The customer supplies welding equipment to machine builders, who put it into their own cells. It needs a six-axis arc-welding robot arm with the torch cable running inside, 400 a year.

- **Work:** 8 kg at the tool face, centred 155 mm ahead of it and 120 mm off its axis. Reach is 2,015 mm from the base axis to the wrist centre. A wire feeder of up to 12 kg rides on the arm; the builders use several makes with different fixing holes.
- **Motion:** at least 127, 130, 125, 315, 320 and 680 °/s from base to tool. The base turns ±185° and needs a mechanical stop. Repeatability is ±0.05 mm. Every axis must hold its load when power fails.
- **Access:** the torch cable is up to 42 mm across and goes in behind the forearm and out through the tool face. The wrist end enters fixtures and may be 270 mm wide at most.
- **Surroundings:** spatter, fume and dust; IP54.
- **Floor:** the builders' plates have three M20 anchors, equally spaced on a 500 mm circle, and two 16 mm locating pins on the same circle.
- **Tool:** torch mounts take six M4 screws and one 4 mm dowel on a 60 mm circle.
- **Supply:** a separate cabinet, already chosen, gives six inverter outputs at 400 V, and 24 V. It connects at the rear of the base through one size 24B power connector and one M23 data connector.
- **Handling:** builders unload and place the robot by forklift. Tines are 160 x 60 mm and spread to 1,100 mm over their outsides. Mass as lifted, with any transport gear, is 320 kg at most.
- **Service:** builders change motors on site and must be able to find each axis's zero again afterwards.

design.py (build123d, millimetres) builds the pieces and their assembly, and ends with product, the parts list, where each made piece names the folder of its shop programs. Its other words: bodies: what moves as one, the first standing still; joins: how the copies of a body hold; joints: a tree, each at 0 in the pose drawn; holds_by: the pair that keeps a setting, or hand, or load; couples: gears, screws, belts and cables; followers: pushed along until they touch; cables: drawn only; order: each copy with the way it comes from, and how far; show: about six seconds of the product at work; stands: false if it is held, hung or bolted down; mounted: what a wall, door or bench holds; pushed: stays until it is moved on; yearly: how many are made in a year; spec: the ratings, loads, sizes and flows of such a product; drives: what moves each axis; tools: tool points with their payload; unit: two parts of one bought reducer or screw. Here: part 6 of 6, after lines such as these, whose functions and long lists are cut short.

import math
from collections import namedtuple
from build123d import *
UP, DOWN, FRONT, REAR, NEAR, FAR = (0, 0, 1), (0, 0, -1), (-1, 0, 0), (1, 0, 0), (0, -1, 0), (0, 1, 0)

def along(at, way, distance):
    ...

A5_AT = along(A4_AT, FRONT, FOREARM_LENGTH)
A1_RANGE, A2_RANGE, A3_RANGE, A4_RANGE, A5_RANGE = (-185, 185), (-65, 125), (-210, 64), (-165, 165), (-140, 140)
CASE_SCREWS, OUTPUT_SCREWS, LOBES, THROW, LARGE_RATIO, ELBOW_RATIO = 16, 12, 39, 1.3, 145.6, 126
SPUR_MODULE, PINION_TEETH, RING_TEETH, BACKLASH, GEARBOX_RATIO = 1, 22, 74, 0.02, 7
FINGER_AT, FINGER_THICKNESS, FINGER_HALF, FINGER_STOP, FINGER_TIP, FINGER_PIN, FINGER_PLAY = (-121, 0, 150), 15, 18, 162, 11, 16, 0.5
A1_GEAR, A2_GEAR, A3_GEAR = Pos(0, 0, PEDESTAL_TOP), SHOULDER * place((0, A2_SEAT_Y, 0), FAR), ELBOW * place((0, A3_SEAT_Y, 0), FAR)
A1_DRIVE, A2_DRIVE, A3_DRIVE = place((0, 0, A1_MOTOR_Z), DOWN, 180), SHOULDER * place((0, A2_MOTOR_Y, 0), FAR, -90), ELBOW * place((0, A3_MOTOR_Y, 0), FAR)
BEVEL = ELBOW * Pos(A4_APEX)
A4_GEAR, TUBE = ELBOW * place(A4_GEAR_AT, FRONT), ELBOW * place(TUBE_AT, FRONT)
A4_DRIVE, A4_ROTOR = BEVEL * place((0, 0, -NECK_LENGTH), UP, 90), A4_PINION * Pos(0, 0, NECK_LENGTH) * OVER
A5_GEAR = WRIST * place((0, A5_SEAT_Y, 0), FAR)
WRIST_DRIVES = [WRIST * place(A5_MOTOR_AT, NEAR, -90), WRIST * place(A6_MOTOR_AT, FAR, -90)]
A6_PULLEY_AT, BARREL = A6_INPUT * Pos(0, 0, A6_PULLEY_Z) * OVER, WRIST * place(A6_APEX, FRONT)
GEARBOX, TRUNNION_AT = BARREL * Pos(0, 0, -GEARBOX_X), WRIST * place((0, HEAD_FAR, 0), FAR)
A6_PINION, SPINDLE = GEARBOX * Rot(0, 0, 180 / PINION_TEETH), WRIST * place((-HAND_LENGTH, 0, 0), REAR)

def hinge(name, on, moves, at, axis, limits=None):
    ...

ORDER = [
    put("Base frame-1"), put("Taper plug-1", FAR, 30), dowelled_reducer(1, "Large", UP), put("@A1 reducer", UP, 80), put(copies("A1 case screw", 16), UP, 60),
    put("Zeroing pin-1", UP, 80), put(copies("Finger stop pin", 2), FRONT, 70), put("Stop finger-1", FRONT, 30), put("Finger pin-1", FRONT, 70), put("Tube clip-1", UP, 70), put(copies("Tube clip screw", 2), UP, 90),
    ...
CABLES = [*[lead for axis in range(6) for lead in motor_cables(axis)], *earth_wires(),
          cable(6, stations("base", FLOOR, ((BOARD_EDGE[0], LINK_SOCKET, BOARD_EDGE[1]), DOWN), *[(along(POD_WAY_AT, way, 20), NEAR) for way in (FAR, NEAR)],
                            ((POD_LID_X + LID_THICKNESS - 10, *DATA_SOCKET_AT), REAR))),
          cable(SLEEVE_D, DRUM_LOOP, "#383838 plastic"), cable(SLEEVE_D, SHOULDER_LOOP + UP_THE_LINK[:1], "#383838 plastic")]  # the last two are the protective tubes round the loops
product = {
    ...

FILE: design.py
    "joints": [
        hinge("A1", "base", "column", A1_GEAR, UP, A1_RANGE), hinge("A2", "column", "link arm", A2_GEAR, NEAR, A2_RANGE), hinge("A3", "link arm", "arm", A3_GEAR, NEAR, A3_RANGE),
        hinge("A4", "arm", "forearm", TUBE, FRONT, A4_RANGE), hinge("A5", "forearm", "head", A5_AT, NEAR, A5_RANGE), hinge("A6", "head", "flange", SPINDLE, FRONT),
        {**hinge("stop finger", "base", "stop finger", along(FINGER_AT, FRONT, FINGER_THICKNESS / 2), REAR, (0, 2 * FINGER_TIP)), "holds_by": "load"},
        hinge("A1 rotor", "column", "A1 rotor", A1_DRIVE, UP), hinge("A2 rotor", "column", "A2 rotor", A2_DRIVE, NEAR), hinge("A3 rotor", "arm", "A3 rotor", A3_DRIVE, NEAR),
        hinge("A4 input", "arm", "A4 input", A4_GEAR, FRONT), hinge("A4 cross shaft", "arm", "A4 cross shaft", BEVEL, FRONT), hinge("A4 rotor", "arm", "A4 rotor", A4_DRIVE, UP),
        hinge("A5 input", "forearm", "A5 input", A5_GEAR, NEAR), hinge("A5 rotor", "forearm", "A5 rotor", WRIST_DRIVES[0], NEAR),
        hinge("A6 pinion", "head", "A6 pinion", GEARBOX, FRONT), hinge("A6 drive shaft", "head", "A6 drive shaft", BARREL, FRONT),
        hinge("A6 input", "head", "A6 input", TRUNNION_AT, FAR), hinge("A6 rotor", "forearm", "A6 rotor", WRIST_DRIVES[1], FAR)],
    "followers": [{"joint": "stop finger", "between": ["Stop finger-1", "Stop sleeve-1"], "pushed": True}],
    "couples": [
        {"follows": "A1 rotor", "drive": "A1", "ratio": LARGE_RATIO - 1, "between": ["A1 input gear-1", "Large reducer eccentric-1"], "unit": True},
        {"follows": "A2 rotor", "drive": "A2", "ratio": LARGE_RATIO, "between": ["A2 input gear-1", "Large reducer eccentric-4"], "unit": True},
        {"follows": "A3 rotor", "drive": "A3", "ratio": -ELBOW_RATIO, "between": ["A3 input gear-1", "Elbow reducer eccentric-1"], "unit": True},
        {"follows": "A4 input", "drive": "A4", "ratio": -50, "between": ["A4 wave generator-1", "A4 flexspline-1"], "unit": True},
        {"follows": "A4 cross shaft", "drive": "A4 input", "between": ["A4 small pulley-1", "A4 large pulley-1"], "belt": "A4 belt-1"},
        {"follows": "A4 rotor", "drive": "A4 cross shaft", "ratio": 1, "between": ["A4 mitre gear-2", "A4 mitre gear-1"]},
        {"follows": "A5 input", "drive": "A5", "ratio": -100, "between": ["A5 wave generator-1", "A5 flexspline-1"], "unit": True},
        {"follows": "A5 rotor", "drive": "A5 input", "between": ["Wrist pulley-1", "Wrist pulley-3"], "belt": "A5 belt-1"},
        {"follows": "A6 pinion", "drive": "A6", "ratio": -RING_TEETH / PINION_TEETH, "between": ["Spur pinion-1", "Ring gear-1"]},
        {"follows": "A6 drive shaft", "drive": "A6 pinion", "ratio": GEARBOX_RATIO, "between": ["A6 gearbox sun-1", "A6 gearbox carrier-1"], "unit": True},
        {"follows": "A6 input", "drive": "A6 drive shaft", "ratio": -1, "between": ["A6 mitre gear-1", "A6 mitre gear-2"]},
        {"follows": "A6 rotor", "drive": "A6 input", "between": ["Wrist pulley-2", "A6 pulley-1"], "belt": "A6 belt-1"}],  # A5 turns this pulley too, which the controller allows for
    # Rated is the motor's torque x ratio x efficiency, or the gear's rating where that is less. With the payload 155 ahead of the flange and 120 beside it, and a 12 kg
    # wire feeder on the arm, A2 to A6 hold at most 930, 330, 34, 34 and 9.4 N m. Each brake holds three times its load.
    # A4: of the 3.7 N m behind the belt, the large hollow gear takes 2.4 to turn itself. A5: 0.7 N m x 100 x 0.65.
    "drives": [
        {"joint": "A1", "by": ["Large motor stator-1", "Large motor rotor-1"], "rated": 1100, "peak": 2200, "speed": 127, "brake": True},
        {"joint": "A2", "by": ["Large motor stator-2", "Large motor rotor-2"], "rated": 1110, "peak": 2200, "speed": 130, "brake": True},
        {"joint": "A3", "by": ["Elbow motor stator-1", "Elbow motor rotor-1"], "rated": 410, "peak": 900, "speed": 125, "brake": True},
        {"joint": "A4", "by": ["A4 motor stator-1", "A4 motor rotor-1"], "rated": 65, "peak": 130, "speed": 315, "brake": True},
        {"joint": "A5", "by": ["Wrist motor stator-1", "Wrist motor rotor-1"], "rated": 45, "peak": 100, "speed": 320, "brake": True},
        {"joint": "A6", "by": ["Wrist motor stator-2", "Wrist motor rotor-2"], "rated": 14, "peak": 28, "speed": 680, "brake": True, "with": "A5"}],
    "tools": [{"on": "Tool flange-1", "at": list(SPINDLE.position), "payload_kg": 8}],
    "cables": CABLES,
    "order": ORDER,
    "show": [
        {"move": {"A1": 55, "A2": 22, "A3": 4, "A4": 35, "A5": 55, "A6": 90}, "seconds": 1.4},
        {"move": {"A1": 20, "A2": 10, "A3": 18, "A4": 0, "A5": 62, "A6": 0}, "seconds": 1.2, "steady": True},
        {"move": {"A1": -15, "A2": 22, "A3": 4, "A4": -35, "A5": 55, "A6": -90}, "seconds": 1.2, "steady": True},
        {"move": {"A1": -50, "A2": 5, "A3": -40, "A4": 120, "A5": -85, "A6": 300}, "seconds": 1.3},
        {"move": {"A1": 0, "A2": 0, "A3": 0, "A4": 0, "A5": 0, "A6": 0}, "seconds": 1.1}],
    "stands": False,
    "mounted": ["Base frame-1"],
    "spec": {"grams": 267000, "ip": 54,  # the budget: 240 kg, and 27 kg for the forklift brackets, which weigh 35
             "mates": [["Base frame-1", "PCD 500"], ["Tool flange-1", "PCD 60"]]},
}
